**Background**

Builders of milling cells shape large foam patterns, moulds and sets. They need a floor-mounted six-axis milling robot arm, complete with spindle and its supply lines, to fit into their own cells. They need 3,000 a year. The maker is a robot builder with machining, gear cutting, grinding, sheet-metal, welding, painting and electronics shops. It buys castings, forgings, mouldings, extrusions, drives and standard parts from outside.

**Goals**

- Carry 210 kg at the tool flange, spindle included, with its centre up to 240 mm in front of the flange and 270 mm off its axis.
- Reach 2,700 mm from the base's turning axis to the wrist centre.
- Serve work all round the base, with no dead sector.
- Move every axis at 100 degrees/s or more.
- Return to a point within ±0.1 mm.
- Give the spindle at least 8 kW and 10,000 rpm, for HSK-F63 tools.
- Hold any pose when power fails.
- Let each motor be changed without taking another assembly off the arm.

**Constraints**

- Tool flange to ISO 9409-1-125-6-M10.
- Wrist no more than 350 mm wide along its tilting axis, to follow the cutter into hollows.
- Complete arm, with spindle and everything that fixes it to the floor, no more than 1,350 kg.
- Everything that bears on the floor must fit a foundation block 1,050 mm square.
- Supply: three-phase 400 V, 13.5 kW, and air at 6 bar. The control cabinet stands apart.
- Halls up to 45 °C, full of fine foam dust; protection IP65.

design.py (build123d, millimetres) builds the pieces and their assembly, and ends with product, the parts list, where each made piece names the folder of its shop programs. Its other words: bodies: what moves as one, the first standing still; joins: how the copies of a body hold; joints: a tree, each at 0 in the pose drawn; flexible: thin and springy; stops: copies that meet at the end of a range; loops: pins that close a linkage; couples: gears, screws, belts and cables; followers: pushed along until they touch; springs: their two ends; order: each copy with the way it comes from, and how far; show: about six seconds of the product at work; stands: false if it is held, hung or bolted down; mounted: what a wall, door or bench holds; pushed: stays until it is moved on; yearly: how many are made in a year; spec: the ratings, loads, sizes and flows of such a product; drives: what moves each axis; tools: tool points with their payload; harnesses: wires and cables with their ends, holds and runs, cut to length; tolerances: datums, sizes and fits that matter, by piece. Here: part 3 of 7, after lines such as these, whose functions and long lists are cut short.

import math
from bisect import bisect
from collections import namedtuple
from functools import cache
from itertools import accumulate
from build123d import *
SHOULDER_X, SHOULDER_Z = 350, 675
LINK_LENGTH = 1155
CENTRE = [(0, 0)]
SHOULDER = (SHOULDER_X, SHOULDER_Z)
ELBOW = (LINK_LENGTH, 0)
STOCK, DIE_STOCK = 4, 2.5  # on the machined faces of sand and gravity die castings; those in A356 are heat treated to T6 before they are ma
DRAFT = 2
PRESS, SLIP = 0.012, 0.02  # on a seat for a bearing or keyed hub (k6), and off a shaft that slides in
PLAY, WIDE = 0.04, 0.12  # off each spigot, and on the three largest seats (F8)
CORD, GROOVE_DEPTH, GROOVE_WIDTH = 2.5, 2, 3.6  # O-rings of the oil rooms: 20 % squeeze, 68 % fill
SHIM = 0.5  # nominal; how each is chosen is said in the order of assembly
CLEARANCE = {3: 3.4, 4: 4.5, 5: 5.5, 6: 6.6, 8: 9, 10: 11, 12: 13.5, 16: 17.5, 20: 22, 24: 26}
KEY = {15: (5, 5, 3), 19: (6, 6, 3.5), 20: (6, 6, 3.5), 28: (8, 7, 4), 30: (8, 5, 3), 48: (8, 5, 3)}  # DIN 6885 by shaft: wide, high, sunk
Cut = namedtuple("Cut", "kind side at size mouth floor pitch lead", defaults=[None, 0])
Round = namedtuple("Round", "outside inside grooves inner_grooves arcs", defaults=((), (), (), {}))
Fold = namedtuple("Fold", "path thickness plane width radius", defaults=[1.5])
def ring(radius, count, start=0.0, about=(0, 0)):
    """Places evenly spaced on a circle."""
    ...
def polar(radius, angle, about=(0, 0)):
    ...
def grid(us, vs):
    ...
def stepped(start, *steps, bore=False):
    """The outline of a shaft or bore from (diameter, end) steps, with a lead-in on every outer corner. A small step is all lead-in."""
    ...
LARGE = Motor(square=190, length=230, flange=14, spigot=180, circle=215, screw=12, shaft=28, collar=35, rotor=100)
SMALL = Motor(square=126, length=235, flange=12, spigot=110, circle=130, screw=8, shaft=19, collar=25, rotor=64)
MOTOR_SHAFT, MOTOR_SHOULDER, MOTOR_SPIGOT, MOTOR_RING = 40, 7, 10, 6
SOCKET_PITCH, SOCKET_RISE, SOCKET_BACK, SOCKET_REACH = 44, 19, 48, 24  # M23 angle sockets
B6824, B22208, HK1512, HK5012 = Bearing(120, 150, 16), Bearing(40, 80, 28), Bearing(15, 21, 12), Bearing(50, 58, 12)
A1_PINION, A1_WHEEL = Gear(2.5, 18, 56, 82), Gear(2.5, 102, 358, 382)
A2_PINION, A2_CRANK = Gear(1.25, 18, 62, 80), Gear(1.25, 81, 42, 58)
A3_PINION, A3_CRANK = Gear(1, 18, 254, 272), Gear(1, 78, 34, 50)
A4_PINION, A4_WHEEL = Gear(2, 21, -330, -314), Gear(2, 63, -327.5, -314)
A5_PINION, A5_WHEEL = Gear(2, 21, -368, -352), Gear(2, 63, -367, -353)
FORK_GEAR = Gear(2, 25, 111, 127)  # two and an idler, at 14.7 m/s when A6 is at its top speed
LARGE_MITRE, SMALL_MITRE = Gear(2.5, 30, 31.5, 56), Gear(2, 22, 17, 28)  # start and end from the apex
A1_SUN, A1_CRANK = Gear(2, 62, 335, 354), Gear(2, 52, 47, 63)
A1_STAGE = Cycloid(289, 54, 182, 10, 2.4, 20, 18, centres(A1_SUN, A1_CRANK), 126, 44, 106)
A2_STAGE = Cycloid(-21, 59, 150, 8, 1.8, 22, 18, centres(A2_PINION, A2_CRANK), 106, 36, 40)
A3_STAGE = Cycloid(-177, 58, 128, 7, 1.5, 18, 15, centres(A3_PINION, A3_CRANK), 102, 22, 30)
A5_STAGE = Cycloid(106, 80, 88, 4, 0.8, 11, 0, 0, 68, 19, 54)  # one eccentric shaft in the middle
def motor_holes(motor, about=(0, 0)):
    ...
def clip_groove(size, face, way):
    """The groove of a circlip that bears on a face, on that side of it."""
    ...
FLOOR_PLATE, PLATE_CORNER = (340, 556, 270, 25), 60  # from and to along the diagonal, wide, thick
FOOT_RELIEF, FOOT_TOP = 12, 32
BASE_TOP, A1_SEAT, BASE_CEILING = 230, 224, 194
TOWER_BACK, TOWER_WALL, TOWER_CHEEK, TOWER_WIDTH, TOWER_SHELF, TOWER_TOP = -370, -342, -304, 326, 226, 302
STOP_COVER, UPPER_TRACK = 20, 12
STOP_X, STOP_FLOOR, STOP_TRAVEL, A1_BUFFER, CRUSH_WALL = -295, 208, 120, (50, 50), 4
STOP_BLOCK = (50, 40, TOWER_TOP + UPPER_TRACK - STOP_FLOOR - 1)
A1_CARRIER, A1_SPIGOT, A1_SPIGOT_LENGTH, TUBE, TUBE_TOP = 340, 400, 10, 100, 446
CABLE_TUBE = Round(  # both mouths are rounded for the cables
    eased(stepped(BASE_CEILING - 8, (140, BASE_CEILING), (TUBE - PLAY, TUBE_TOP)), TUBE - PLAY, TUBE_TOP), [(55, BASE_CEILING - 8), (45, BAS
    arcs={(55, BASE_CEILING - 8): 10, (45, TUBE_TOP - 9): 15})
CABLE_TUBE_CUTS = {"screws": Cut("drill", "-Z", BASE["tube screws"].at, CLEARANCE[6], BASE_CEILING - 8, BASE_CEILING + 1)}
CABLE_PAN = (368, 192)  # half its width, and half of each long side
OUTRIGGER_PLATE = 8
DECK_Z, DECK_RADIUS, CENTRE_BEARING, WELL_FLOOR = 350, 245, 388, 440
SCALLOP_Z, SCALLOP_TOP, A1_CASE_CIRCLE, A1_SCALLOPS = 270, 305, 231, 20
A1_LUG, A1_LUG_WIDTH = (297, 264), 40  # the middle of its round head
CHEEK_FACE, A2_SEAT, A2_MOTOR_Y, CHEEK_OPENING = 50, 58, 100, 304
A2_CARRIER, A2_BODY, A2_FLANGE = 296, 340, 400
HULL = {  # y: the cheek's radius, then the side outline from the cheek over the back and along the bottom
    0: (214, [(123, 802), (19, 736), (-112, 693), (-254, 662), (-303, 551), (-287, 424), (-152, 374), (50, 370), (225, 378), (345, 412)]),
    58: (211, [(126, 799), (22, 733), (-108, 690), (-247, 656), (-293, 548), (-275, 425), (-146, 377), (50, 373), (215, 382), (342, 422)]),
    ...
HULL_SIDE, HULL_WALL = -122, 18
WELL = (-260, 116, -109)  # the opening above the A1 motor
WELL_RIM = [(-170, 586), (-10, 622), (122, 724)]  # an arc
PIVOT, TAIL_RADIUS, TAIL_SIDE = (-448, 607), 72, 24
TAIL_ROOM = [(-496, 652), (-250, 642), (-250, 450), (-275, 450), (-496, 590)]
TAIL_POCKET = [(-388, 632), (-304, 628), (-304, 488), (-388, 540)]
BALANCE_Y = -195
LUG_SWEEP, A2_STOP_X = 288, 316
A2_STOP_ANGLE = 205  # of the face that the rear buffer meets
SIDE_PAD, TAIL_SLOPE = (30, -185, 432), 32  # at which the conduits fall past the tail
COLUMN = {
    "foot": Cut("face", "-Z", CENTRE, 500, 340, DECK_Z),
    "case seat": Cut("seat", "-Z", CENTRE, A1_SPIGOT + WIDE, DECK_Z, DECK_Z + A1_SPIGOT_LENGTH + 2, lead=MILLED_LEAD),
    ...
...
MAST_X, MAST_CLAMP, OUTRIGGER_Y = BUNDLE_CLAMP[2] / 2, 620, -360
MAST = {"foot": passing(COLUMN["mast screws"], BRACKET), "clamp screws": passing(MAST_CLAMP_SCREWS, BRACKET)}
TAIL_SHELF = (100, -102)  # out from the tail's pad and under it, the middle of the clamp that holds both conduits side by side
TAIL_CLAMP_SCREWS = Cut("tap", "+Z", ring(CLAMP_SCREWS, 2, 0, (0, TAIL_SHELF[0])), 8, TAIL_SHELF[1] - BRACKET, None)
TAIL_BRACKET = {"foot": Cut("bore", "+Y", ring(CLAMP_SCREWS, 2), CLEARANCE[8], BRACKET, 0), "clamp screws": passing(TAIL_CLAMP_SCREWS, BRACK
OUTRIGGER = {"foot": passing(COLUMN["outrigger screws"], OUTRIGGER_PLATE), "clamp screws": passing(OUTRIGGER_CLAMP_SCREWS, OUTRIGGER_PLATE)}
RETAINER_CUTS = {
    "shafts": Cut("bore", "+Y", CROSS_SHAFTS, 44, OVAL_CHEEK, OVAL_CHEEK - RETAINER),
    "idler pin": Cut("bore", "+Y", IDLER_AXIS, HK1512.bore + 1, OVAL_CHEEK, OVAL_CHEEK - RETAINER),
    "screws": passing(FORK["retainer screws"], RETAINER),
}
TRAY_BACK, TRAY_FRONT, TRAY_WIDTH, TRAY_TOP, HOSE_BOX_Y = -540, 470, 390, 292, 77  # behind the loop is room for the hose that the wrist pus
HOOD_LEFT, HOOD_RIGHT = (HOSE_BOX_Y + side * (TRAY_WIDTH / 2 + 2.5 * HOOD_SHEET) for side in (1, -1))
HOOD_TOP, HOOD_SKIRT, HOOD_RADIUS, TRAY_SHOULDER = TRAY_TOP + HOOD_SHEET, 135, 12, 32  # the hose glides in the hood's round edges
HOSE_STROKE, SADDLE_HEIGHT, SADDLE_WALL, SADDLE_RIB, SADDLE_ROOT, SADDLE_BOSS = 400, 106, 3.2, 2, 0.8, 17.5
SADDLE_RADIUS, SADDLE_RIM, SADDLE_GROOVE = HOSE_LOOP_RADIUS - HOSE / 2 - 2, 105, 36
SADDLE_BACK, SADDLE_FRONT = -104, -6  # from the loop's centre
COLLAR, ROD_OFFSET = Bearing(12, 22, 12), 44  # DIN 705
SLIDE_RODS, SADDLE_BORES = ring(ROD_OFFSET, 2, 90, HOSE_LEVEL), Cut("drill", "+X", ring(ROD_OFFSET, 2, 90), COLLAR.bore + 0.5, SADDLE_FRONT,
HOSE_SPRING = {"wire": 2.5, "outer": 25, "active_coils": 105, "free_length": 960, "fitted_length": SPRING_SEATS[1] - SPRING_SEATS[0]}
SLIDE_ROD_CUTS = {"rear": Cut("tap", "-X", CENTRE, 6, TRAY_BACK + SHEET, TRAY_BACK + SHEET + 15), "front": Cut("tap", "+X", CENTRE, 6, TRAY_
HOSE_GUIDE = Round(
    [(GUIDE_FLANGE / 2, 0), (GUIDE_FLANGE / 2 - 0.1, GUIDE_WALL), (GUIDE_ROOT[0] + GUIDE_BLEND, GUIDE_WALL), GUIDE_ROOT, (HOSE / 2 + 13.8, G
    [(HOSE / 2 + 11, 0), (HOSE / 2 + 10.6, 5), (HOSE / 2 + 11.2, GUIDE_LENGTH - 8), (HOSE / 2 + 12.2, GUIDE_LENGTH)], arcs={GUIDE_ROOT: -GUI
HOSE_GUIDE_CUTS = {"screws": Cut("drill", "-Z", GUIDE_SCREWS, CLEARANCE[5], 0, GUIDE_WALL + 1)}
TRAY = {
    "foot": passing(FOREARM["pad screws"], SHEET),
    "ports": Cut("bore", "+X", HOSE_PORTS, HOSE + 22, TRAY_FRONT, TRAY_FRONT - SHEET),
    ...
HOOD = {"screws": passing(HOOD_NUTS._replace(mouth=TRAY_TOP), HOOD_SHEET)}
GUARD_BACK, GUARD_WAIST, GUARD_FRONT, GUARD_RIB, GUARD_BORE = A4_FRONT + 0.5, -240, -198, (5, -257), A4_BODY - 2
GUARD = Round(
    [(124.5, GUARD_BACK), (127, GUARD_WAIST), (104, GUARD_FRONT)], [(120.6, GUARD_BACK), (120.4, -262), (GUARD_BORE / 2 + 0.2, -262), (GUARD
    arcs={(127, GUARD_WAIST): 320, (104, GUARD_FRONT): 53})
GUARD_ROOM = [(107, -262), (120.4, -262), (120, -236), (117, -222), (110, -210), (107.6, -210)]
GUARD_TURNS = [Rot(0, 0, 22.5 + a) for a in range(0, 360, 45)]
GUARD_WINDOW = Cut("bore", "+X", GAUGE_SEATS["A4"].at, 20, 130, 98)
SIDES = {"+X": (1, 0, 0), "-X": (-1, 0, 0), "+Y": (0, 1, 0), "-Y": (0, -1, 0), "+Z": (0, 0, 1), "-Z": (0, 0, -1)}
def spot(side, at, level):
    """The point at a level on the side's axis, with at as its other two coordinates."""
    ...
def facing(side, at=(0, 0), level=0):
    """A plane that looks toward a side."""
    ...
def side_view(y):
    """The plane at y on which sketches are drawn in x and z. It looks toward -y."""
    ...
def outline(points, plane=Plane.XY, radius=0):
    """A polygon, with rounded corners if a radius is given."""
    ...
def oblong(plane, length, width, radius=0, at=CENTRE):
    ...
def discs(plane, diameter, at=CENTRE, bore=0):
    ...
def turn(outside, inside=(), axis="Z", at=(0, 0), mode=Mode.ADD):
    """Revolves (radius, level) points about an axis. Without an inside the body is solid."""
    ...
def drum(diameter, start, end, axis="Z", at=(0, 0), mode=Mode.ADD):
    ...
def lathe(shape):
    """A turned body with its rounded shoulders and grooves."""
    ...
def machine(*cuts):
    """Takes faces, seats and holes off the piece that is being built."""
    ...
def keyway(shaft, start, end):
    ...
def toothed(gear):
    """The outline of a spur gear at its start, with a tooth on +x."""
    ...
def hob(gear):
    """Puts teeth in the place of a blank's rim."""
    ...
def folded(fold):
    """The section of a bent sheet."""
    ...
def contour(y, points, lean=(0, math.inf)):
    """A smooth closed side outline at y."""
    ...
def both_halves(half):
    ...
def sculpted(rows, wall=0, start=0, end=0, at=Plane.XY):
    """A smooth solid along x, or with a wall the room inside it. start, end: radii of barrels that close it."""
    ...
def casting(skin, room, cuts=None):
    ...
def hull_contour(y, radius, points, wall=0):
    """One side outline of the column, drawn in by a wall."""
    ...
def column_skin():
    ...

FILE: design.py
@cache
def column_room():
    left, right, near = WELL
    with BuildPart() as room:
        loft([hull_contour(y - HULL_WALL * y / 188, *row, HULL_WALL) for y, row in HULL.items() if y < 200])
        drum(1200, 300, WELL_FLOOR + STOCK, mode=Mode.SUBTRACT)
        extrude(oblong(side_view(220), 260, 100, at=[(440, 430)]), 240, mode=Mode.SUBTRACT)
        drum(A2_FLANGE + 2 * HULL_WALL + 30, -130, A2_MOTOR_Y + STOCK, "Y", SHOULDER, Mode.SUBTRACT)
        # The nose's thick wall runs on under the cheek: it ties the cheek to the deck and backs both buffers
        stop = polar(LUG_SWEEP, A2_STOP_ANGLE, SHOULDER)
        extrude(outline([SHOULDER, stop, (stop[0], WELL_FLOOR), (SHOULDER_X, WELL_FLOOR)], side_view(A2_MOTOR_Y + STOCK)), 130, mode=Mode.SUBTRACT)
        extrude(oblong(Plane.XY.offset(WELL_FLOOR + STOCK), right - left, -2 * near, 14, [((left + right) / 2, 0)]), 400)
        with BuildSketch(side_view(TAIL_SIDE + 2)):
            with BuildLine():
                ThreePointArc(*WELL_RIM)
                Polyline(WELL_RIM[2], (WELL_RIM[2][0], 860), (-320, 860), (-320, WELL_RIM[0][1]), WELL_RIM[0])
            make_face()
        extrude(amount=-200)
        turn([(CHEEK_OPENING / 2 + 3, A2_MOTOR_Y + STOCK), (CHEEK_OPENING / 2, 260)], axis="Y", at=SHOULDER)
        drum(LARGE.spigot - 2 * STOCK, 40, 110, "Y", SHOULDER)
        # The tail and the nose are cored out from the well.
        extrude(outline(TAIL_ROOM, side_view(3), 14), 89)
        extrude(outline(TAIL_POCKET, side_view(TAIL_SIDE + 1), 18), 40)
        drum(42, -200, -60, "Y", PIVOT)
        extrude(outline([(100, 448), (126, 448), (126, 426), (184, 418), (184, 478), (100, 590)], side_view(104), 8), 200)
        extrude(outline([(170, 420), (280, 408), (170, 486)], side_view(76), 8), 128)
        # Room for the link arm's hub, and for the two stop lugs as they swing.
        extrude(outline([SHOULDER, *(polar(300, a, SHOULDER) for a in range(-82, 144, 25))], side_view(CHEEK_FACE - STOCK)), 186)
        turn([(A2_FLANGE / 2 + 32, -140), (A2_FLANGE / 2 + 18, CHEEK_FACE - STOCK)], axis="Y", at=SHOULDER)
        extrude(outline([SHOULDER, *(polar(LUG_SWEEP + 4, a, SHOULDER) for a in range(105, A2_STOP_ANGLE + 1, 20))], side_view(34)), 174)
        extrude(outline([(A2_STOP_X, 392), (520, 392), (520, 600), (A2_STOP_X, 600)], side_view(34)), 174)
        # The A1 gear chamber, and the way for the cable tube.
        turn([(A1_SPIGOT / 2 - STOCK, 290), (A1_SPIGOT / 2 - STOCK, 390), (188, 402), (150, 412), (98, 412), (92, 385), (71, 385), (71, 401), (TUBE / 2 - 2, 403), (TUBE / 2 - 2, 450)])
        # Bosses keep the two inner holes of the A1 motor's screws out of the oil
        for at in COLUMN["A1 motor screws"].at[::3]:
            turn([(12, 404), (16, 414)], at=at, mode=Mode.SUBTRACT)
    return room.part


def make_column():
    return casting(column_skin(), column_room(), COLUMN)


def heel(wall=0):
    """The wedge that slants the link arm's lower end, with draft to both sides."""
    (x0, y0), (x1, y1) = LINK_SLANT
    slope = (y1 - y0) / (x1 - x0)
    return [outline([(x, y0 + slope * (x - x0) + 1.3 * wall + lean) for x in (-240, 200)] + [(-240, -460)], Plane.XY.offset(z)) for z, lean in ((-280, 14), (0, 0), (280, 14))]


@cache
def link_skin():
    with BuildPart() as skin:
        add(sculpted(LINK_ROWS, start=204, end=163))
        loft(heel(), ruled=True, mode=Mode.SUBTRACT)
        turn([(130, -108), (A2_FLANGE / 2, -84), (A2_FLANGE / 2, LINK_FACE + STOCK), (150, LINK_FACE + 6)], axis="Y")
        turn([(150, -240), (A3_FLANGE / 2, -215), (A3_FLANGE / 2, ELBOW_FACE + STOCK), (120, ELBOW_FACE + 6)], axis="Y", at=ELBOW)
        loft([oblong(Plane(spot("-Y", CRANK, y), x_dir=spot("-Y", polar(1, -32), 0), z_dir=SIDES["-Y"]), 2 * r + 180, 2 * r, r, [(90, 0)]) for y, r in ((CLEVIS_FACE - STOCK, 48), (CLEVIS_FACE + 8, CRANK_RADIUS), (-140, CRANK_RADIUS), (-127, 46))], ruled=True)
        for points, corner, y in LINK_LUGS:
            extrude(outline(points, side_view(y), corner), LUG_THICKNESS / 2, both=True, taper=10)
        loft([oblong(Plane.XY.offset(z), 420, wide, 20, [(-40, BALANCE_Y)]) for z, wide in ((140, CLEVIS - 4), (280, CLEVIS + 6))], mode=Mode.SUBTRACT)
        for x in LINK_CLAMPS:
            turn([(0, LINK_PAD - 6), (34, LINK_PAD - 2), (46, -310)], axis="Y", at=(x, 0))
        turn([(26, -190), (20, -139), (0, -136)], axis="Y", at=(LINK_LENGTH - ELBOW_STOP, 0))
    return skin.part


@cache
def link_room():
    with BuildPart() as room:
        add(sculpted(LINK_ROWS[:-1], LINK_WALL, start=204))
        turn([(A2_BODY / 2 + 2, -112), (A2_BODY / 2 + 2, -35), (A2_BODY / 2 - STOCK, -32), (A2_BODY / 2 - STOCK, 70)], axis="Y")
        loft(heel(LINK_WALL), ruled=True, mode=Mode.SUBTRACT)
        extrude(oblong(Plane.XY.offset(124), 456, 128, 30, [(-40, BALANCE_Y + 14)]), 150, mode=Mode.SUBTRACT)
        for x in LINK_CLAMPS:
            turn([(40, -330), (28, -300)], axis="Y", at=(x, 0), mode=Mode.SUBTRACT)
        turn([(124, -350), (124, -252), (A3_BODY / 2 + 2, -236), (A3_BODY / 2 + 2, -195), (A3_BODY / 2 - STOCK, -192), (A3_BODY / 2 - STOCK, -100)], axis="Y", at=ELBOW)
        for angle in (153, 207):
            drum(56, -360, -278, "Y", polar(141, angle, ELBOW), Mode.SUBTRACT)
    return room.part


def make_link_arm():
    return casting(link_skin(), link_room(), LINK)


def elbow_buffer_seats():
    """Where the two elbow buffers stand on the forearm's drafted block, each looking at the link arm's lug."""
    slope, seats = math.tan(math.radians(BLOCK_DRAFT)), []
    for angle, quarter in zip(ELBOW_BUFFERS, (90, -90)):
        out = spot("+Y", polar(1, angle + quarter), 0)
        seats.append(Plane(spot("+Y", polar(ELBOW_STOP, angle), ELBOW_BUFFER_Y) + out * slope * ELBOW_BUFFER_Y, z_dir=out - (0, slope, 0)))
    return seats


@cache
def forearm_skin():
    upper, lower = ELBOW_BUFFERS
    with BuildPart() as skin:
        add(sculpted(ARM_ROWS, at=Plane.XZ))
        turn([(154, -ARM_SIDE - STOCK), (158, -40)], axis="Y")
        extrude(oblong(facing("+Y", level=80), 210, 210, 24), ARM_SIDE + STOCK - 80, taper=DRAFT)
        block = [polar(188, lower), polar(237, lower), polar(243, 17), polar(237, upper), polar(188, upper), polar(196, 17)]
        extrude(outline(block, side_view(0), 6), 168, taper=BLOCK_DRAFT)
        for x, z, reach in ARM_RIB:
            with BuildSketch(facing("+X", (0, z), x)):
                Ellipse(reach, reach / 6)
                split(bisect_by=Plane.YZ, keep=Keep.BOTTOM)
        loft()
        for x in ARM_PADS:
            extrude(oblong(side_view(0), 38, 90, 8, [(x, ARM_PAD - 39)]), 66, both=True, taper=DRAFT)
    return skin.part


@cache
def forearm_room():
    with BuildPart() as room:
        add(sculpted([(-175, *ARM_ROWS[0][1:]), *ARM_ROWS[1:-1], (730, *ARM_ROWS[-1][1:])], ARM_WALL, at=Plane.XZ))
        turn([(140, -130), (122, -86), (90, -86), (78, -102), (46, -102), (40, SEAL_FLOOR + 8)], axis="Y", mode=Mode.SUBTRACT)
        extrude(oblong(facing("+Y", level=97), 196, 196, 24), 40, mode=Mode.SUBTRACT)
        drum(LARGE.spigot - 2 * STOCK, 80, ARM_SIDE + 60, "Y")
        drum(WRIST_PILOT - 2 * STOCK, 700, ARM_FRONT + 90, "X", ARM_AXIS)
        for at in REAR_MOTORS:
            drum(SMALL.spigot - 2 * STOCK, ARM_BACK - 80, -160, "X", at)
            drum(GUIDE_WAY, 300, ARM_FRONT + 90, "X", at)
    return room.part


def make_forearm():
    with BuildPart() as arm:
        add(casting(forearm_skin(), forearm_room(), FOREARM))
        with Locations(*elbow_buffer_seats()):
            machine(BUFFER_THREAD)
    return arm.part


@cache
def neck_skin():
    with BuildPart() as skin:
        add(sculpted(NECK_ROWS, end=48))
        turn([(40, NECK_BACK - 6), (92, NECK_BACK - 3), (99, NECK_FLANGE + 2), (50, NECK_FLANGE + 10)], axis="X")
        turn([(40, 32), (84, 40), (86, 43), (86, NECK_SIDE + 3), (30, NECK_SIDE + 6)], axis="Y")
        turn([(20, -SUPPORT_FACE - 5), (41, -SUPPORT_FACE - 3), (44, -30)], axis="Y")
    return skin.part


@cache
def neck_room():
    with BuildPart() as room:
        turn([(44, NECK_BACK - 60), (44, -180), (40, -110), (36, -78), (17, -78), (17, -52), (34, -52), (41, -44), (41, -10)], axis="X")
        turn([(25, -100), (25, CUP_SHOULDER - SUPPORT_START), (36, CUP_SHOULDER - SUPPORT_START), (NECK_ROOM / 2 - 0.5, -30), (NECK_ROOM / 2 + 1.5, 44), (NECK_ROOM / 2 - 3, 47), (NECK_ROOM / 2 - 3, 110)], axis="Y")
    return room.part


def make_wrist_neck():
    return casting(neck_skin(), neck_room(), NECK)


@cache
def fork_skin():
    with BuildPart() as skin:
        loft([contour(y, both_halves(half)) for y, half in FORK_SECTIONS.items()])
        turn([(60, 100), (A6_FLANGE / 2 - 1, 143), (A6_FLANGE / 2 - 1, FORK_FRONT + 3), (60, FORK_FRONT + 6)], axis="X")
        crotch = [(z, FORK_CROTCH + abs(z) * math.tan(math.radians(CROTCH_ANGLE))) for z in (-150, 0, 150)]
        loft([oblong(Plane.XY.offset(z), 400, 2 * FORK_GAP + 0.04 * abs(z), 24, [(x - 200, 0)]) for z, x in crotch], ruled=True, mode=Mode.SUBTRACT)
    return skin.part


@cache
def fork_room():
    with BuildPart() as room:
        turn([(70, 30), (82, 33), (91, 41), (91, 50), (A5_BODY / 2 - 2, 55), (A5_BODY / 2 - 2, 165)], axis="Y")
        turn([(14, 84), (73, 128), (A6_BODY / 2 - STOCK, 132), (A6_BODY / 2 - STOCK, 220)], axis="X")
        for at in CROSS_SHAFTS:
            drum(43, -150, 0, "Y", at)
    return room.part


def make_wrist_fork():
    return casting(fork_skin(), fork_room(), FORK)


def oval(y, inset):
    middle, long, high = 38, 128, 86
    return contour(y, both_halves([(middle + (x - middle) * (1 - inset / long), z * (1 - inset / high)) for x, z in OVAL]))


@cache
def oval_cover_skin():
    with BuildPart() as skin:
        loft([oval(*row) for row in OVAL_CROWN])
    return skin.part


def gear_room(y):
    """The waisted outline round the two fork gears."""
    with BuildSketch(side_view(y)) as sketch:
        with Locations(*CROSS_SHAFTS):
            Circle(OVAL_ROOM / 2)
        Rectangle(CROSS_PITCH, OVAL_ROOM - 12, align=(Align.MIN, Align.CENTER))
        fillet([v for v in sketch.vertices() if 0 < v.X < CROSS_PITCH], 30)
    return sketch.sketch


def oval_cover_room():
    with BuildPart() as room:
        extrude(gear_room(OVAL_CHEEK + STOCK), 31, taper=3)
    return room.part


def make_oval_cover():
    return casting(oval_cover_skin(), oval_cover_room(), OVAL_COVER)


def eye_blank(radius, neck, reach):
    """A cast eye for a bearing, with a round neck along z."""
    half, way = EYE_WIDTH / 2, math.copysign(1, reach)
    with BuildPart() as eye:
        turn([(neck / 2, way * 44), (neck / 2, reach + way * 1.5), (0, reach + way * 6)])
        turn([(radius - 3, -half), (radius, 0), (radius - 3, half - 1), (49, half - 1), (48, half + 3)], axis="Y")
        turn([(0, reach + way * 6), (neck / 2, reach + way * 1.5), (neck / 2, reach + way * 20)], mode=Mode.SUBTRACT)
        turn([(52, -50), (50, -half), (33, -half), (31, 0), (33, half + 3), (54, half + 3), (56, 50)], axis="Y", mode=Mode.SUBTRACT)
    return eye.part


def cylinder_eye_blank():
    return eye_blank(70, 84, BARREL_START)


def rod_eye_blank():
    return eye_blank(54, 46, ROD_END)


def make_cylinder_eye():
    with BuildPart() as eye:
        add(cylinder_eye_blank())
        machine(*CYLINDER_EYE.values())
    return eye.part


def make_rod_eye():
    with BuildPart() as eye:
        add(rod_eye_blank())
        machine(*ROD_EYE.values())
    return eye.part


# ================================================================ turned and milled pieces
def turned(shape, cuts=None, gear=None, bore_key=None):
    """A turned piece: its outline, then teeth, a keyway in the bore, and milled features."""
    with BuildPart() as piece:
        if gear:
            lathe(shape._replace(inside=()))
            hob(gear)
            if shape.inside:
                turn([p for p in shape.inside if p[0]], mode=Mode.SUBTRACT)
        else:
            lathe(shape)
        if bore_key:
            keyway(*bore_key)
        machine(*(cuts or {}).values())
    return piece.part


PINION_KEYWAY = (LARGE.shaft, MOTOR_SHOULDER, MOTOR_SHAFT - 3)
COUPLING_KEYWAY = (SMALL.shaft, 0, COUPLING_LENGTH)
A4_WHEEL_KEYWAY, A5_WHEEL_KEYWAY = (48, A4_WHEEL.start, A4_WHEEL.end), (30, A5_WHEEL.start, -343)
FORK_GEAR_KEYWAY = (20, FORK_GEAR.start, FORK_GEAR.end)


def make_cable_tube():
    return turned(CABLE_TUBE, CABLE_TUBE_CUTS)


def make_a1_pinion():
    return turned(A1_PINION_BLANK, PINION_CUTS, A1_PINION, PINION_KEYWAY)


def make_a2_pinion():
    return turned(A2_PINION_BLANK, PINION_CUTS, A2_PINION, PINION_KEYWAY)


def make_a3_pinion():
    return turned(A3_PINION_BLANK, PINION_CUTS, A3_PINION, PINION_KEYWAY)


def make_coupling():
    return turned(COUPLING, COUPLING_CUTS, bore_key=COUPLING_KEYWAY)


def make_drive_shaft():
    return make_ring(DRIVE_TUBE - 2 * TUBE_WALL, DRIVE_TUBE, TUBE_SHOULDER, DRIVE_SHAFT_LENGTH - TUBE_SHOULDER)


def make_shaft_stub():
    return turned(SHAFT_STUB, SHAFT_STUB_CUTS)

def make_shaft_guide():
    ears, axis = GEAR_CASE_CUTS["guide screws"], PINIONS[0]
    end, bore = A6_MOTOR_X - GUIDE_TUBE.width, GUIDE_TUBE.bore / 2
    with BuildPart() as guide:
        extrude(oblong(Plane.XY.offset(A6_MOTOR_X), 24, 94, 8, [(ears.at[0][0], 0)]), GUIDE_FOOT, dir=SIDES["-Z"], taper=1)
        turn([(GUIDE_TUBE.outside / 2, end), (GUIDE_TUBE.outside / 2 + GUIDE_FLARE, A6_MOTOR_X)], at=axis)
        turn([(bore + 0.8, end), (bore, end + GUIDE_FOOT), (bore + GUIDE_FLARE, A6_MOTOR_X)], at=axis, mode=Mode.SUBTRACT)
        machine(passing(ears._replace(at=ears.at[:2]), GUIDE_FOOT))
    return guide.part


def make_shaft_rest():
    return turned(SHAFT_REST)


def make_lead_tube():
    return turned(LEAD_TUBE)


def make_gear_case():
    return turned(GEAR_CASE, GEAR_CASE_CUTS)


def make_bearing_plate():
    return turned(BEARING_PLATE, BEARING_PLATE_CUTS)


def make_a4_pinion_shaft():
    return turned(A4_SHAFT, PINION_SHAFT_CUTS, A4_PINION)


def make_a5_pinion_shaft():
    return turned(A5_SHAFT, PINION_SHAFT_CUTS, A5_PINION)


def make_pinion_spacer():
    return turned(PINION_SPACER)


def make_a4_wheel():
    return turned(A4_WHEEL_BLANK, gear=A4_WHEEL, bore_key=A4_WHEEL_KEYWAY)


def make_a5_wheel():
    return turned(A5_WHEEL_BLANK, gear=A5_WHEEL, bore_key=A5_WHEEL_KEYWAY)


def make_hollow_shaft():
    return turned(HOLLOW_SHAFT, HOLLOW_SHAFT_CUTS)


def make_inner_shaft():
    return turned(INNER_SHAFT, INNER_SHAFT_CUTS)


def make_cross_shaft():
    return turned(CROSS_SHAFT, CROSS_SHAFT_CUTS)


def make_support_sleeve():
    return turned(SUPPORT_SLEEVE)


def make_fork_gear():
    return turned(FORK_GEAR_BLANK, gear=FORK_GEAR, bore_key=FORK_GEAR_KEYWAY)


def make_idler_gear():
    return turned(IDLER_BLANK, gear=FORK_GEAR)


def make_idler_pin():
    return turned(IDLER_PIN)


def make_round_cover():
    return turned(ROUND_COVER, ROUND_COVER_CUTS)


def make_tool_flange():
    return turned(TOOL_FLANGE, TOOL_FLANGE_CUTS)


def make_cylinder_barrel():
    return turned(BARREL, BARREL_CUTS)


def make_rod_gland():
    return turned(GLAND, GLAND_CUTS)


def make_piston():
    return turned(PISTON, PISTON_CUTS)


def make_piston_rod():
    return turned(PISTON_ROD, PISTON_ROD_CUTS)


def make_pivot_pin():
    return turned(PIVOT_PIN, PIVOT_PIN_CUTS)


def make_pivot_cap():
    return turned(PIVOT_CAP)


def make_crank_pin():
    return turned(CRANK_PIN, CRANK_PIN_CUTS)


def make_eye_spacer():
    return turned(EYE_SPACER)


def make_spindle_adapter():
    return turned(ADAPTER, ADAPTER_CUTS)


def make_hose_rod():
    return turned(HOSE_ROD, HOSE_ROD_CUTS)


def make_hose_guide():
    return turned(HOSE_GUIDE, HOSE_GUIDE_CUTS)


def port_post_blank():
    return plate(oblong(facing("+X", (0, PORT_Z), PORT_FLAT), POST, POST), POST_TOP - PORT_FLAT)


def make_port_post():
    with BuildPart() as post:
        add(port_post_blank())
        machine(*PORT_POST.values())
    return post.part


def make_trailing_stop():
    with BuildPart() as stop:
        extrude(oblong(Plane.XY, *STOP_BLOCK[:2], STOP_CORNER), STOP_BLOCK[2])
    return stop.part


def holder_ring_blank():
    start, thick, outside, lug = HOLDER_RING
    with BuildPart() as blank:
        with BuildSketch(Plane.XY.offset(start)):
            Circle(outside / 2)
            Polygon((60, TANG / 2 - 2), (lug, TANG / 2 - 2), (lug, HOLDER_LUG), (TANG_START, HOLDER_LUG), (60, 66), align=None)
            Rectangle(2 * HOLDER_EAR, 122, align=(Align.CENTER, Align.MAX))
            Circle(FLANGE_RIM / 2 - 2, mode=Mode.SUBTRACT)
            Rectangle(HOLDER_SLIT, 130, align=(Align.CENTER, Align.MAX), mode=Mode.SUBTRACT)
        extrude(amount=thick)
    return blank.part


def make_holder_ring():
    with BuildPart() as holder:
        add(holder_ring_blank())
        machine(*HOLDER_RING_CUTS.values())
    return holder.part


def spindle_plate_blank():
    with BuildPart() as blank:
        with BuildSketch(Plane.XY.offset(ADAPTER_FRONT)):
            Circle(100)
            with Locations((-60, 0)):
                RectangleRounded(160, SPINDLE_SQUARE, 12)
        extrude(amount=SPINDLE_BACK - ADAPTER_FRONT)
    return blank.part


def make_spindle_plate():
    with BuildPart() as plate:
        add(spindle_plate_blank())
        machine(*SPINDLE_PLATE.values())
    return plate.part


def guard_ring_blank():
    wide, start = GUARD_RIB
    with BuildPart() as room:
        revolve(outline(GUARD_ROOM, Plane.XZ), Axis.Z)
        for turn_by in GUARD_TURNS:
            extrude(turn_by * oblong(Plane.XY.offset(start), wide, 30, at=[(0, 113)]), GUARD_FRONT - start, taper=-0.6, mode=Mode.SUBTRACT)
    return casting(turned(GUARD), room.part)


def make_guard_ring():
    with BuildPart() as guard:
        add(guard_ring_blank())
        machine(GUARD_WINDOW)
    return guard.part


# ================================================================ sheet and plate
def plate(face, thickness, *cuts):
    with BuildPart() as piece:
        extrude(face, thickness)
        machine(*cuts)
    return piece.part


def bent(fold, cuts):
    return plate(folded(fold), fold.width, *cuts.values())


def lipped(corners):
    """A trough whose two edges are turned in."""
    first, last = Vector(corners[0]), Vector(corners[-1])
    lip = (last - first).normalized() * BOX_LIP
    return [first + lip, *corners, last - lip]


BOX_FOLD = Fold(lipped(BOX_SIDE), SHEET, side_view(BOX_WIDTH / 2), BOX_WIDTH)
MAST_FOLD = Fold([(MAST_X, MAST_CLAMP + 18), (MAST_X, MAST_CLAMP - 38), (56, 520), (56, WELL_FLOOR), (102, WELL_FLOOR)], BRACKET, side_view(55), 110)
TAIL_FOLD = Fold([(0, 20), (0, TAIL_CLAMP_SCREWS.mouth), (TAIL_SHELF[0] + 32, TAIL_CLAMP_SCREWS.mouth)], BRACKET, Plane.YZ.offset(-28), 56)
TRAY_FOLD = Fold(lipped([(TRAY_BACK, TRAY_TOP), (TRAY_BACK, ARM_PAD), (TRAY_FRONT, ARM_PAD), (TRAY_FRONT, TRAY_TOP)]), SHEET, side_view(HOSE_BOX_Y + TRAY_WIDTH / 2), TRAY_WIDTH)
HOOD_FOLD = Fold([(HOOD_LEFT, HOOD_SKIRT), (HOOD_LEFT, HOOD_TOP), (HOOD_RIGHT, HOOD_TOP), (HOOD_RIGHT, ARM_PAD + 12)], HOOD_SHEET, Plane.YZ.offset(TRAY_BACK), TRAY_FRONT - TRAY_BACK, HOOD_RADIUS)


def floor_plate_blank():
    start, end, wide, thick = FLOOR_PLATE
    return plate(oblong(Plane.XY, end - start, wide, PLATE_CORNER, [((start + end) / 2, 0)]), thick)


def make_floor_plate():
    with BuildPart() as floor_plate:
        add(floor_plate_blank())
        machine(*FLOOR_PLATE_CUTS.values())
    return floor_plate.part


def stop_cover_blank():
    way_round = Cut("bore", "+Z", CENTRE, 2 * DECK_RADIUS + 14, TOWER_TOP + STOP_COVER, TOWER_TOP)
    return plate(oblong(Plane.XY.offset(TOWER_TOP), 138, TOWER_WIDTH, 10, [(TOWER_BACK + 70, 0)]), STOP_COVER, way_round)


def make_stop_cover():
    with BuildPart() as cover:
        add(stop_cover_blank())
        machine(*STOP_COVER_CUTS.values())
    return cover.part


def make_connector_box():
    with BuildPart() as box:
        add(bent(BOX_FOLD, BOX_CUTS))
        with Locations(PANEL):
            machine(BOX_LIP_HOLES)
    return box.part


def make_box_side():
    return plate(outline(BOX_SIDE, side_view(SHEET / 2), 2.5 * SHEET), SHEET)


def make_socket_panel():
    return plate(oblong(Plane.XY.offset(PANEL_GAP), *PANEL_SIZE, 6), PANEL_SHEET, *PANEL_CUTS.values())


def make_panel_gasket():
    window = Cut("pocket", "+Z", CENTRE, (PANEL_SIZE[0] - 56, BOX_WIDTH - 10, 6), PANEL_FOAM, 0)
    return plate(oblong(Plane.XY, *PANEL_SIZE, 6), PANEL_FOAM, window, Cut("bore", "+Z", BOX_LIP_HOLES.at, STANDOFF_HOLE + 0.4, PANEL_FOAM, 0))


def make_cover_gasket():
    with BuildPart() as gasket:
        extrude(oval(OVAL_CHEEK, 1), GASKET, dir=SIDES["-Y"])
        extrude(gear_room(OVAL_CHEEK), GASKET, mode=Mode.SUBTRACT)
        machine(passing(FORK["cover screws"], GASKET))
    return gasket.part


def make_cable_mast():
    return bent(MAST_FOLD, MAST)


def make_tail_bracket():
    return bent(TAIL_FOLD, TAIL_BRACKET)


def make_outrigger():
    x, y, z = SIDE_PAD
    return plate(oblong(Plane.XY.offset(z), 80, 280, 12, [(x, y - 116)]), OUTRIGGER_PLATE, *OUTRIGGER.values())


def make_cable_pan():
    """Closes the base between its feet; the loops of the A1 cables glide on it"""
    far, near = CABLE_PAN
    corners = [tuple(Vector(far, side).rotate(Axis.Z, angle))[:2] for angle, side in grid((0, 90, 180, 270), (-near, near))]
    return plate(outline(corners, Plane.XY.offset(FOOT_RELIEF - SHEET), 20), SHEET, *CABLE_PAN_CUTS.values())


def make_bearing_retainer():
    return plate(oblong(side_view(OVAL_CHEEK), CROSS_PITCH + 92, 92, 46, [(CROSS_PITCH / 2, 0)]), RETAINER, *RETAINER_CUTS.values())


def make_hose_tray():
    """It stores the loop from which the hose pays out, and its front wall seats the return spring."""
    back, level = facing("+X", level=TRAY_BACK), TRAY_TOP - (TRAY_FOLD.radius + 1) * SHEET - TRAY_SHOULDER
    middles = ring(TRAY_WIDTH / 2 - TRAY_SHOULDER, 2, 0, (HOSE_BOX_Y, level))
    corners = oblong(back, 2 * TRAY_SHOULDER, 4 * TRAY_SHOULDER, at=ring(TRAY_WIDTH / 2, 2, 0, (HOSE_BOX_Y, level + 2 * TRAY_SHOULDER))) - discs(back, 2 * TRAY_SHOULDER, middles)
    with BuildPart() as tray:
        add(bent(TRAY_FOLD, TRAY))
        extrude(corners, TRAY_FRONT - TRAY_BACK, dir=SIDES["+X"], mode=Mode.SUBTRACT)
    return tray.part


def half_spool(wall=0):
    """The saddle's outside, or with a wall the room in it. It is drawn from the mould along x."""
    bend, top, rim = SADDLE_GROOVE, SADDLE_HEIGHT / 2 - wall, SADDLE_RIM - wall
    with BuildPart() as spool:
        with BuildSketch(Plane.XZ):
            Rectangle(rim, 2 * top, align=(Align.MIN, Align.CENTER))
            with Locations((SADDLE_RADIUS + bend, 0)):
                Circle(bend + wall, mode=Mode.SUBTRACT)
        revolve(axis=Axis.Z)
        extrude(oblong(facing("-X", level=SADDLE_FRONT), 3 * rim, 2 * top), SADDLE_FRONT - SADDLE_BACK, taper=1, mode=Mode.INTERSECT)
    return spool.part


def hose_saddle_blank():
    """Its two sleeves are cored, and drilled to size afterwards."""
    rods, long = SADDLE_BORES.at, SADDLE_FRONT - SADDLE_BACK
    with BuildPart() as stiffeners:
        for at in rods:
            turn([(SADDLE_BOSS / 2 + 1, SADDLE_BACK), (SADDLE_BOSS / 2, SADDLE_FRONT)], axis="X", at=at)
        extrude(oblong(facing("-X", level=SADDLE_FRONT), SADDLE_RIB, 2 * ROD_OFFSET), long, taper=-0.6)
    rooms = [room.fillet(SADDLE_ROOT, [edge for edge in room.edges() if edge.center().X < SADDLE_FRONT - 1]) for room in (half_spool(SADDLE_WALL) - stiffeners.part).solids()]
    with BuildPart() as saddle:
        add(half_spool())
        add(rooms, mode=Mode.SUBTRACT)
        for at in rods:
            turn([(COLLAR.bore / 2, SADDLE_BACK), (COLLAR.bore / 2 - 1, SADDLE_FRONT)], axis="X", at=at, mode=Mode.SUBTRACT)
    return saddle.part


def make_hose_saddle():
    with BuildPart() as saddle:
        add(hose_saddle_blank())
        machine(SADDLE_BORES)
    return saddle.part


def make_slide_rod():
    rear, front = SLIDE_ROD_CUTS.values()
    return plate(discs(facing("+X", level=rear.mouth), COLLAR.bore), front.mouth - rear.mouth, rear, front)


def make_hose_spring():
    return make_ring(HOSE_SPRING["outer"] - 2 * HOSE_SPRING["wire"], HOSE_SPRING["outer"], 0, HOSE_SPRING["fitted_length"])


def make_hose_hood():
    return bent(HOOD_FOLD, HOOD)


# ================================================================ bought: motors
def make_motor_housing(motor, swivel):
    """Frame, end shields and cap, with its power and resolver sockets on +x. swivel: the way they look, from the shaft's way."""
    half, cap = motor.square / 2, -motor.length + motor.square / 9
    with BuildPart() as housing:
        extrude(oblong(Plane.XY, motor.square, motor.square, motor.screw), -motor.flange)
        with BuildSketch(Plane.XY.offset(-motor.flange)):
            Rectangle(motor.square, motor.square)
            with Locations(*grid((-half, half), (-half, half))):
                RectangleRounded(*[motor.square - motor.circle / math.sqrt(2) + 2.2 * motor.screw] * 2, motor.screw, mode=Mode.SUBTRACT)
        extrude(amount=cap + motor.flange)
        for seam in (0.13, 0.52, 0.76):
            with BuildSketch(Plane.XY.offset(-seam * motor.length)):
                Rectangle(motor.square + 2, motor.square + 2)
                Rectangle(motor.square - 2, motor.square - 2, mode=Mode.SUBTRACT)
            extrude(amount=1.5, mode=Mode.SUBTRACT)
        extrude(oblong(Plane.XY.offset(cap), 0.66 * motor.square, 0.66 * motor.square, 20), -motor.length - cap, taper=8)
        extrude(discs(Plane.XY.offset(-motor.length), 0.22 * motor.square), -4, taper=10)
        extrude(discs(Plane.XY.offset(-motor.length), 8, ring(0.34 * motor.square, 4, 45), bore=3), -2.5)
        lathe(Round(stepped(0, (motor.spigot - PLAY, MOTOR_SPIGOT)), grooves=[(motor.spigot - 2 * GROOVE_DEPTH, MOTOR_RING - GROOVE_WIDTH / 2, MOTOR_RING + GROOVE_WIDTH / 2)]))
        drum(motor.spigot - 24, MOTOR_SHOULDER - 1, MOTOR_SPIGOT, mode=Mode.SUBTRACT)
        for y in (-SOCKET_PITCH / 2, SOCKET_PITCH / 2):
            extrude(oblong(facing("+X", (y, SOCKET_BACK - motor.length), half - 2), 26, 26, 4), SOCKET_RISE + 13)
        for mouth in socket_mouths(motor, swivel):
            extrude(discs(mouth, 23), -SOCKET_REACH)
        drum(0.9 * motor.square, cap + 8, -20, mode=Mode.SUBTRACT)
        drum(52, 4 - motor.length, cap + 8, mode=Mode.SUBTRACT)
        drum(motor.collar + 0.1, -20, MOTOR_SPIGOT, mode=Mode.SUBTRACT)
        machine(Cut("bore", "+Z", motor_holes(motor), CLEARANCE[motor.screw], 0, -motor.flange))
    return housing.part


def socket_mouths(motor, swivel):
    way = Vector(0, 0, 1).rotate(Axis.X, swivel)
    return [Plane(Vector(motor.square / 2 + SOCKET_RISE, y, SOCKET_BACK - motor.length) + way * SOCKET_REACH, x_dir=(1, 0, 0), z_dir=way) for y in (-SOCKET_PITCH / 2, SOCKET_PITCH / 2)]


def make_ring(bore, outside, start, end):
    with BuildPart() as sleeve:
        extrude(discs(Plane.XY.offset(start), outside, bore=bore), end - start)
    return sleeve.part


def make_stator(motor):
    """The laminated core with its winding heads."""
    outer, inner = 0.45 * motor.square, motor.rotor / 2 + 1
    with BuildPart() as stator:
        turn([(outer - 5, -160), (outer - 5, -146), (outer, -146), (outer, -36), (outer - 5, -36), (outer - 5, -22)], [(inner + 4, -160), (inner, -146), (inner, -36), (inner + 4, -22)])
    return stator.part


def shaft_key(shaft, start, end, square=False):
    wide, high, sunk = KEY[shaft]
    extrude(oblong(facing("+X", (0, (start + end) / 2), shaft / 2 - sunk), wide, end - start, 0 if square else wide / 2), high)


def make_rotor(motor):
    with BuildPart() as rotor:
        turn(stepped(6 - motor.length, (16, -200), (motor.collar, -146), (motor.rotor, -36), (motor.collar, MOTOR_SHOULDER), (motor.shaft + PRESS * (motor == LARGE), MOTOR_SHAFT)))
        shaft_key(motor.shaft, 12, 37)
    return rotor.part


def make_brake(motor):
    return make_ring(motor.collar + 1, 0.9 * motor.square, -198, -166)


def make_resolver(motor):
    return make_ring(17, 52, 6 - motor.length, 22 - motor.length)


# ================================================================ bought: cycloidal reducers
# Their own shaft seals and needle bearings, and the discs of A4 and A6, are not drawn
def posts(stage, play=0):
    with BuildSketch() as sketch:
        for angle in (60, 180, 300):
            SlotArc(Edge.make_circle(stage.posts, start_angle=angle - 21, end_angle=angle + 21), stage.post + 2 * play)
    return sketch.sketch


def lobes(stage, side):
    """A disc's rim, with one lobe fewer than there are pins. side: 1 for the disc on the upper throws, -1 for the other."""
    count, rim = 6 * (stage.pins - 1), []
    for angle in (360 * k / count for k in range(count)):
        out, throw = Vector(polar(stage.circle, angle)), Vector(polar(side * stage.throw, stage.pins * angle))
        rim.append(out - throw - (out - throw * stage.pins).normalized() * (stage.pin / 2 + 0.2))
    return Face(Wire.make_polygon(rim))


def make_lobed_disc(stage, side):
    with BuildPart() as disc:
        with BuildSketch(Plane.XY.offset(side * 0.2)):
            add(lobes(stage, side))
            add(posts(stage, stage.throw + 0.5), mode=Mode.SUBTRACT)
            Circle(stage.bore / 2 + stage.throw, mode=Mode.SUBTRACT)
            with Locations(*ring(stage.cranks, 3)):
                Circle(THROW_DIAMETER / 2 + 0.03, mode=Mode.SUBTRACT)
        extrude(amount=side * stage.disc)
    return disc.part


def make_crankshaft(stage, gear):
    with BuildPart() as crank:
        drum(JOURNAL, -stage.disc - 15, gear.start)
        for side in (1, -1):
            extrude(discs(Plane.XY, THROW_DIAMETER, [(side * stage.throw, 0)]), side * (stage.disc + 0.5))
        extrude(toothed(gear), gear.end - gear.start, dir=(0, 0, 1))
    return crank.part


def make_main_bearing(stage):
    return make_ring(2 * stage.circle - 27.9, 2 * stage.circle + 12, stage.disc + 1, stage.disc + 1 + stage.bearing)


def pin_ring(stage, plane=Plane.XY):
    with BuildSketch(plane) as sketch:
        Circle(stage.circle)
        with PolarLocations(stage.circle, stage.pins):
            Circle(stage.pin / 2, mode=Mode.SUBTRACT)
    return sketch.sketch

def pin_ring_room(stage, carrier, start, end):
    """The inside of a reducer's case: seal lands, two bearing seats, and the ring of pins between them."""
    near, far = stage.disc + 1, stage.disc + 1 + stage.bearing
    with BuildPart() as room:
        extrude(pin_ring(stage), near, both=True)
        for side, level in ((-1, start), (1, end)):
            turn([(stage.circle + 6, side * near), (stage.circle + 6, side * far), (carrier / 2 + 0.5, side * far), (carrier / 2 + 0.5, level - stage.middle)])
    return room.part


def carrier_body(stage, carrier, start, end):
    """Two flanges that three posts join through the discs."""
    near, far = stage.disc + 0.6, stage.disc + 1.05 + stage.bearing
    with BuildPart() as body:
        extrude(posts(stage), near, both=True)
        for side, level in ((-1, start), (1, end)):
            turn([(stage.circle - 14, side * near), (stage.circle - 14, side * far), ((carrier - PLAY) / 2, side * far), ((carrier - PLAY) / 2, level - stage.middle)])
        extrude(discs(Plane.XY.offset(-stage.disc - 15.1), JOURNAL + 0.06, ring(stage.cranks, 3)), 200, mode=Mode.SUBTRACT)
    return body.part


def face_groove(side, bore, level):
    middle = bore + CORD
    extrude(discs(facing(side, level=level), middle + GROOVE_WIDTH, bore=middle - GROOVE_WIDTH), -GROOVE_DEPTH, mode=Mode.SUBTRACT)


def ring_groove(bore, level):
    extrude(discs(Plane.XY.offset(level), bore + 2 * CORD, bore=bore), GROOVE_WIDTH / 2, both=True, mode=Mode.SUBTRACT)


def stage_place(stage, axis):
    return facing("+" + axis, level=stage.middle).location


def a1_buffer_seats():
    """Where the two buffers stand on the flanks of the stop lug."""
    return [facing(side, A1_LUG, way * A1_LUG_WIDTH / 2) for side, way in (("+Y", 1), ("-Y", -1))]


def gauge_boss(axis, height):
    seat = GAUGE_SEATS[axis]
    extrude(discs(facing(seat.side, *seat.at, seat.mouth), GAUGE_BOSS), -height)


def gauge_holes(axis):
    """The gauge's thread, and the way for its feeler to the next link, outside the reducer's seal."""
    return GAUGE_SEATS[axis], GAUGE_SEATS[axis]._replace(kind="bore", size=FEELER + 1, floor=GAUGES[axis].face)


def oil_holes(axis):
    """The plugs' threads, and the ways that lead on from them through the case."""
    return *OIL_PORTS[axis], *(port._replace(kind="bore", size=OIL_WAY, floor=0) for port in OIL_PORTS[axis])


def make_a1_case():
    (reach, level), head, gauge = A1_LUG, A1_BUFFER[0], GAUGE_SEATS["A1"]
    with BuildPart() as case:
        turn(stepped(236, (430, SCALLOP_Z), (2 * DECK_RADIUS, DECK_Z), (A1_SPIGOT - PLAY, DECK_Z + A1_SPIGOT_LENGTH)))
        drum(A1_SPIGOT - 30, DECK_Z + 6, DECK_Z + A1_SPIGOT_LENGTH, mode=Mode.SUBTRACT)
        with BuildSketch(Plane.XY.offset(SCALLOP_Z)), PolarLocations(DECK_RADIUS, A1_SCALLOPS, 180 / A1_SCALLOPS):
            RectangleRounded(56, 36, 12)
        extrude(amount=SCALLOP_TOP - SCALLOP_Z, mode=Mode.SUBTRACT)
        extrude(oblong(side_view(0), reach + head, head, head / 2, [(reach / 2, level)]), A1_LUG_WIDTH / 2, both=True)
        extrude(outline([(0, -24), (250, -24), (272, -19), (272, 19), (250, 24), (0, 24)], Plane.XY.offset(level)), head / 2, both=True)
        extrude(oblong(Plane.XY.offset(DECK_Z - 14), 40, 30, 8, [(DECK_RADIUS, 0)]), 12)
        extrude(oblong(Plane.XY.offset(gauge.mouth).rotated((0, 0, A1_GAUGE[1])), 64, 28, 14, [(A1_GAUGE[0] - 18, 0)]), -GAUGE_LUG)
        add(stage_place(A1_STAGE, "Z") * pin_ring_room(A1_STAGE, A1_CARRIER, 230, 360), mode=Mode.SUBTRACT)
        ring_groove(*A1_CASE_RING)
        with Locations(*a1_buffer_seats()):
            machine(BUFFER_THREAD)
        machine(Cut("bore", "+Z", COLUMN["case screws"].at, CLEARANCE[12], DECK_Z, SCALLOP_Z), *gauge_holes("A1"), *oil_holes("A1"))
    return case.part


def make_a1_carrier():
    with BuildPart() as carrier:
        add(stage_place(A1_STAGE, "Z") * carrier_body(A1_STAGE, A1_CARRIER, A1_SEAT, 333))
        turn(stepped(A1_SEAT, (TUBE + 0.4, A1_SEAT + 12), (A1_STAGE.bore, 315), (118.06, 333), bore=True), mode=Mode.SUBTRACT)
        ring_groove(*TUBE_RING)
        machine(A1_CARRIER_SCREWS)
    return carrier.part


def make_a1_centre_gear():
    with BuildPart() as gear:
        drum(118, 315.1, A1_WHEEL.start)
        for teeth in (A1_SUN, A1_WHEEL):
            extrude(toothed(teeth), teeth.end - teeth.start, dir=(0, 0, 1))
        turn(stepped(A1_WHEEL.end - 1, (127, CENTRE_BEARING), (B6824.bore + PRESS, CENTRE_BEARING + B6824.width)))
        drum(TUBE + 4, 310, WELL_FLOOR, mode=Mode.SUBTRACT)
    return gear.part


def shoulder_buffer_seats():
    """Where the two shoulder buffers stand on the lugs of the reducer's case."""
    return [Plane(spot("+Y", polar(LUG_RADIUS, a), 3.5), z_dir=spot("+Y", polar(1, a + 90 * way), 0)) for a, way in SHOULDER_LUGS]


def stop_lug(angle, way):
    """A fin with a rounded back that carries a shoulder buffer."""
    tip, tail = polar(LUG_RADIUS + 26, angle), polar(180, angle - 55 * way)
    with BuildPart() as lug:
        with BuildSketch(side_view((A2_CASE_FRONT + LINK_FACE) / 2)):
            with BuildLine():
                ThreePointArc(tip, polar(240, angle - 22 * way), tail)
                Polyline(tail, polar(176, angle), tip)
            make_face()
        extrude(amount=(A2_CASE_FRONT - LINK_FACE) / 2 - 1, both=True)
        fillet(lug.edges().filter_by(GeomType.CIRCLE), 14)
    return lug.part


def make_a2_case():
    with BuildPart() as case:
        turn(stepped(-80, (A2_BODY - PLAY, LINK_FACE), (A2_FLANGE, A2_CASE_FRONT), (A2_BODY, 44)), axis="Y")
        for a, way in SHOULDER_LUGS:
            add(stop_lug(a, way))
        gauge_boss("A2", 20)
        add(stage_place(A2_STAGE, "Y") * pin_ring_room(A2_STAGE, A2_CARRIER, -71, 50), mode=Mode.SUBTRACT)
        with Locations(*shoulder_buffer_seats()):
            machine(BUFFER_THREAD)
        machine(Cut("bore", "+Y", LINK["shoulder screws"].at, CLEARANCE[12], A2_CASE_FRONT, LINK_FACE), *gauge_holes("A2"), *oil_holes("A2"))
    return case.part


def geared_carrier(stage, gear, carrier, start, end, screws, seal, notch):
    """The carrier of A2 or A3, with the room for the crankshafts' gears on the motor's side."""
    with BuildPart() as piece:
        add(stage_place(stage, "Y") * carrier_body(stage, carrier, start, end))
        floor = stage.middle + gear.start - 2
        machine(Cut("bore", "+Y", ring(stage.cranks, 3), gear.module * gear.teeth + 5, end, floor), Cut("bore", "+Y", CENTRE, 52, end, floor - 2), screws, notch)
        face_groove("+Y", *seal)
    return piece.part


def make_a2_carrier():
    return geared_carrier(A2_STAGE, A2_CRANK, A2_CARRIER, -69, A2_SEAT, A2_CARRIER_SCREWS, A2_FACE_RING, ZERO_NOTCHES["A2"])


def make_a3_case():
    with BuildPart() as case:
        turn(stepped(A3_BACK + 2, (A3_BODY - PLAY, ELBOW_FACE), (A3_FLANGE, A3_CASE_FRONT), (A3_BODY, -134)), axis="Y")
        drum(44, ELBOW_FACE + 1, A3_CASE_FRONT - 1, "Y", (A3_FLANGE / 2 - 8, 0))
        gauge_boss("A3", 20)
        add(stage_place(A3_STAGE, "Y") * pin_ring_room(A3_STAGE, A3_CARRIER, A3_BACK, -130), mode=Mode.SUBTRACT)
        machine(Cut("bore", "+Y", [(x - LINK_LENGTH, z) for x, z in LINK["elbow screws"].at], CLEARANCE[10], A3_CASE_FRONT, ELBOW_FACE), *gauge_holes("A3"), *oil_holes("A3"))
    return case.part


def make_a3_carrier():
    return geared_carrier(A3_STAGE, A3_CRANK, A3_CARRIER, A3_BACK, A3_SEAT, Cut("bore", "+Y", FOREARM["carrier screws"].at, CLEARANCE[12], A3_SEAT, A3_BACK), A3_FACE_RING, ZERO_NOTCHES["A3"])


def make_a4_case():
    outside = stepped(PLATE_FRONT - 3, (A4_SPIGOT - PLAY, PLATE_FRONT), (WRIST_DIAMETER, A4_FRONT), (A4_BODY, NECK_BACK - 2))
    inside = stepped(PLATE_FRONT - 3, (56.06, -303), (160, A4_MAIN_AT), (A4_MAIN.outside, A4_MAIN_AT + A4_MAIN.width), (A4_CARRIER + 1, NECK_BACK - 2), bore=True)
    with BuildPart() as case:
        turn(outside, inside)
        machine(Cut("bore", "+Z", CASE_BOLTS, CLEARANCE[10], A4_FRONT, PLATE_FRONT), Cut("bore", "+Z", CASE_SCREWS, CLEARANCE[8], A4_FRONT, PLATE_FRONT), *gauge_holes("A4"))
    return case.part


def make_a4_carrier():
    outside = stepped(-302, (158, A4_MAIN_AT - PLAY), (A4_MAIN.bore - PLAY, A4_MAIN_AT + A4_MAIN.width + PLAY), (A4_CARRIER, NECK_BACK), (NECK_PILOT - PLAY, NECK_BACK + 5))
    with BuildPart() as carrier:
        turn(outside, stepped(-302, (56.06, -250), (42, NECK_BACK + 5), bore=True))
        machine(A4_CARRIER_SCREWS, A4_CARRIER_PIN, ZERO_NOTCHES["A4"])
        face_groove("+Z", *A4_FACE_RING)
    return carrier.part


def keyed_input(shape, *key):
    with BuildPart() as shaft:
        lathe(shape)
        shaft_key(*key, square=True)
    return shaft.part


def make_a4_input():
    end = A4_WHEEL.start - 5.7
    return keyed_input(Round(stepped(end, (48 + PRESS, A4_WHEEL.end), (56, -250.1)), stepped(end, (38, -250.1), bore=True), [clip_groove(*A4_CLIP)]), 48, A4_WHEEL.start + 0.1, A4_WHEEL.end - 0.1)


def make_a5_case():
    with BuildPart() as case:
        turn(stepped(62, (A5_BODY - PLAY, ROUND_CHEEK), (A5_FLANGE, A5_FRONT)), stepped(62, (A5_CARRIER + 1, A5_MAIN_AT), (A5_MAIN.outside, A5_MAIN_AT + A5_MAIN.width), (A5_CARRIER + 1, A5_FRONT), bore=True), "Y")
        extrude(pin_ring(A5_STAGE, side_view(A5_STAGE.middle)), A5_STAGE.disc + 1, both=True, mode=Mode.SUBTRACT)
        with BuildSketch(side_view(A5_FRONT)):
            for angle in (0, 90, 180, 270):
                SlotArc(Edge.make_circle(A5_CASE_CIRCLE + 4.5, start_angle=angle - 25, end_angle=angle + 25), 24)
        extrude(amount=9, mode=Mode.SUBTRACT)
        gauge_boss("A5", 22)
        machine(Cut("bore", "+Y", A5_CASE_SCREWS, CLEARANCE[8], A5_FRONT, ROUND_CHEEK), A5_COVER_SCREWS, *gauge_holes("A5"))
        face_groove("+Y", *COVER_RING)
    return case.part


def make_a5_carrier():
    with BuildPart() as carrier:
        turn(stepped(NECK_SIDE - 6, (NECK_ROOM - PLAY, NECK_SIDE), (A5_CARRIER, A5_MAIN_AT - PLAY), (A5_MAIN.bore - PLAY, A5_MAIN_AT + A5_MAIN.width + PLAY), (A5_CARRIER, A5_FRONT)), [(23.03, NECK_SIDE - 6), (23.03, 126), (0, 126)], "Y")
        middle, gap = side_view(A5_STAGE.middle), A5_STAGE.disc + 0.6
        extrude(discs(middle, A5_BODY), gap, both=True, mode=Mode.SUBTRACT)
        extrude(discs(middle, A5_STAGE.post, NECK["carrier screws"].at), gap, both=True)
        machine(Cut("bore", "+Y", NECK["carrier screws"].at, 17, A5_FRONT, A5_SCREW_FACE))
        machine(Cut("bore", "+Y", NECK["carrier screws"].at, CLEARANCE[10], A5_FRONT, NECK_SIDE), A5_CARRIER_PINS, ZERO_NOTCHES["A5"])
        face_groove("-Y", *A5_FACE_RING)
    return carrier.part


def make_a5_input():
    with BuildPart() as shaft:
        add(keyed_input(Round(stepped(32.5, (30 - SLIP, LARGE_MITRE.end + SHIM), (46, 125.9)), grooves=[clip_groove(*A5_CLIP)]), 30, *LARGE_KEY))
        for side in (1, -1):
            extrude(discs(Plane.XY.offset(A5_STAGE.middle), A5_STAGE.bore, [(side * A5_STAGE.throw, 0)]), side * (A5_STAGE.disc + 0.5))
    return shaft.part


def make_a5_disc():
    with BuildPart() as disc:
        with BuildSketch(Plane.XY.offset(-A5_STAGE.disc / 2)):
            add(lobes(A5_STAGE, 1))
            Circle(A5_STAGE.bore / 2 + 0.03, mode=Mode.SUBTRACT)
            with Locations(*NECK["carrier screws"].at):
                Circle(A5_STAGE.post / 2 + A5_STAGE.throw + 0.05, mode=Mode.SUBTRACT)
        extrude(amount=A5_STAGE.disc)
    return disc.part
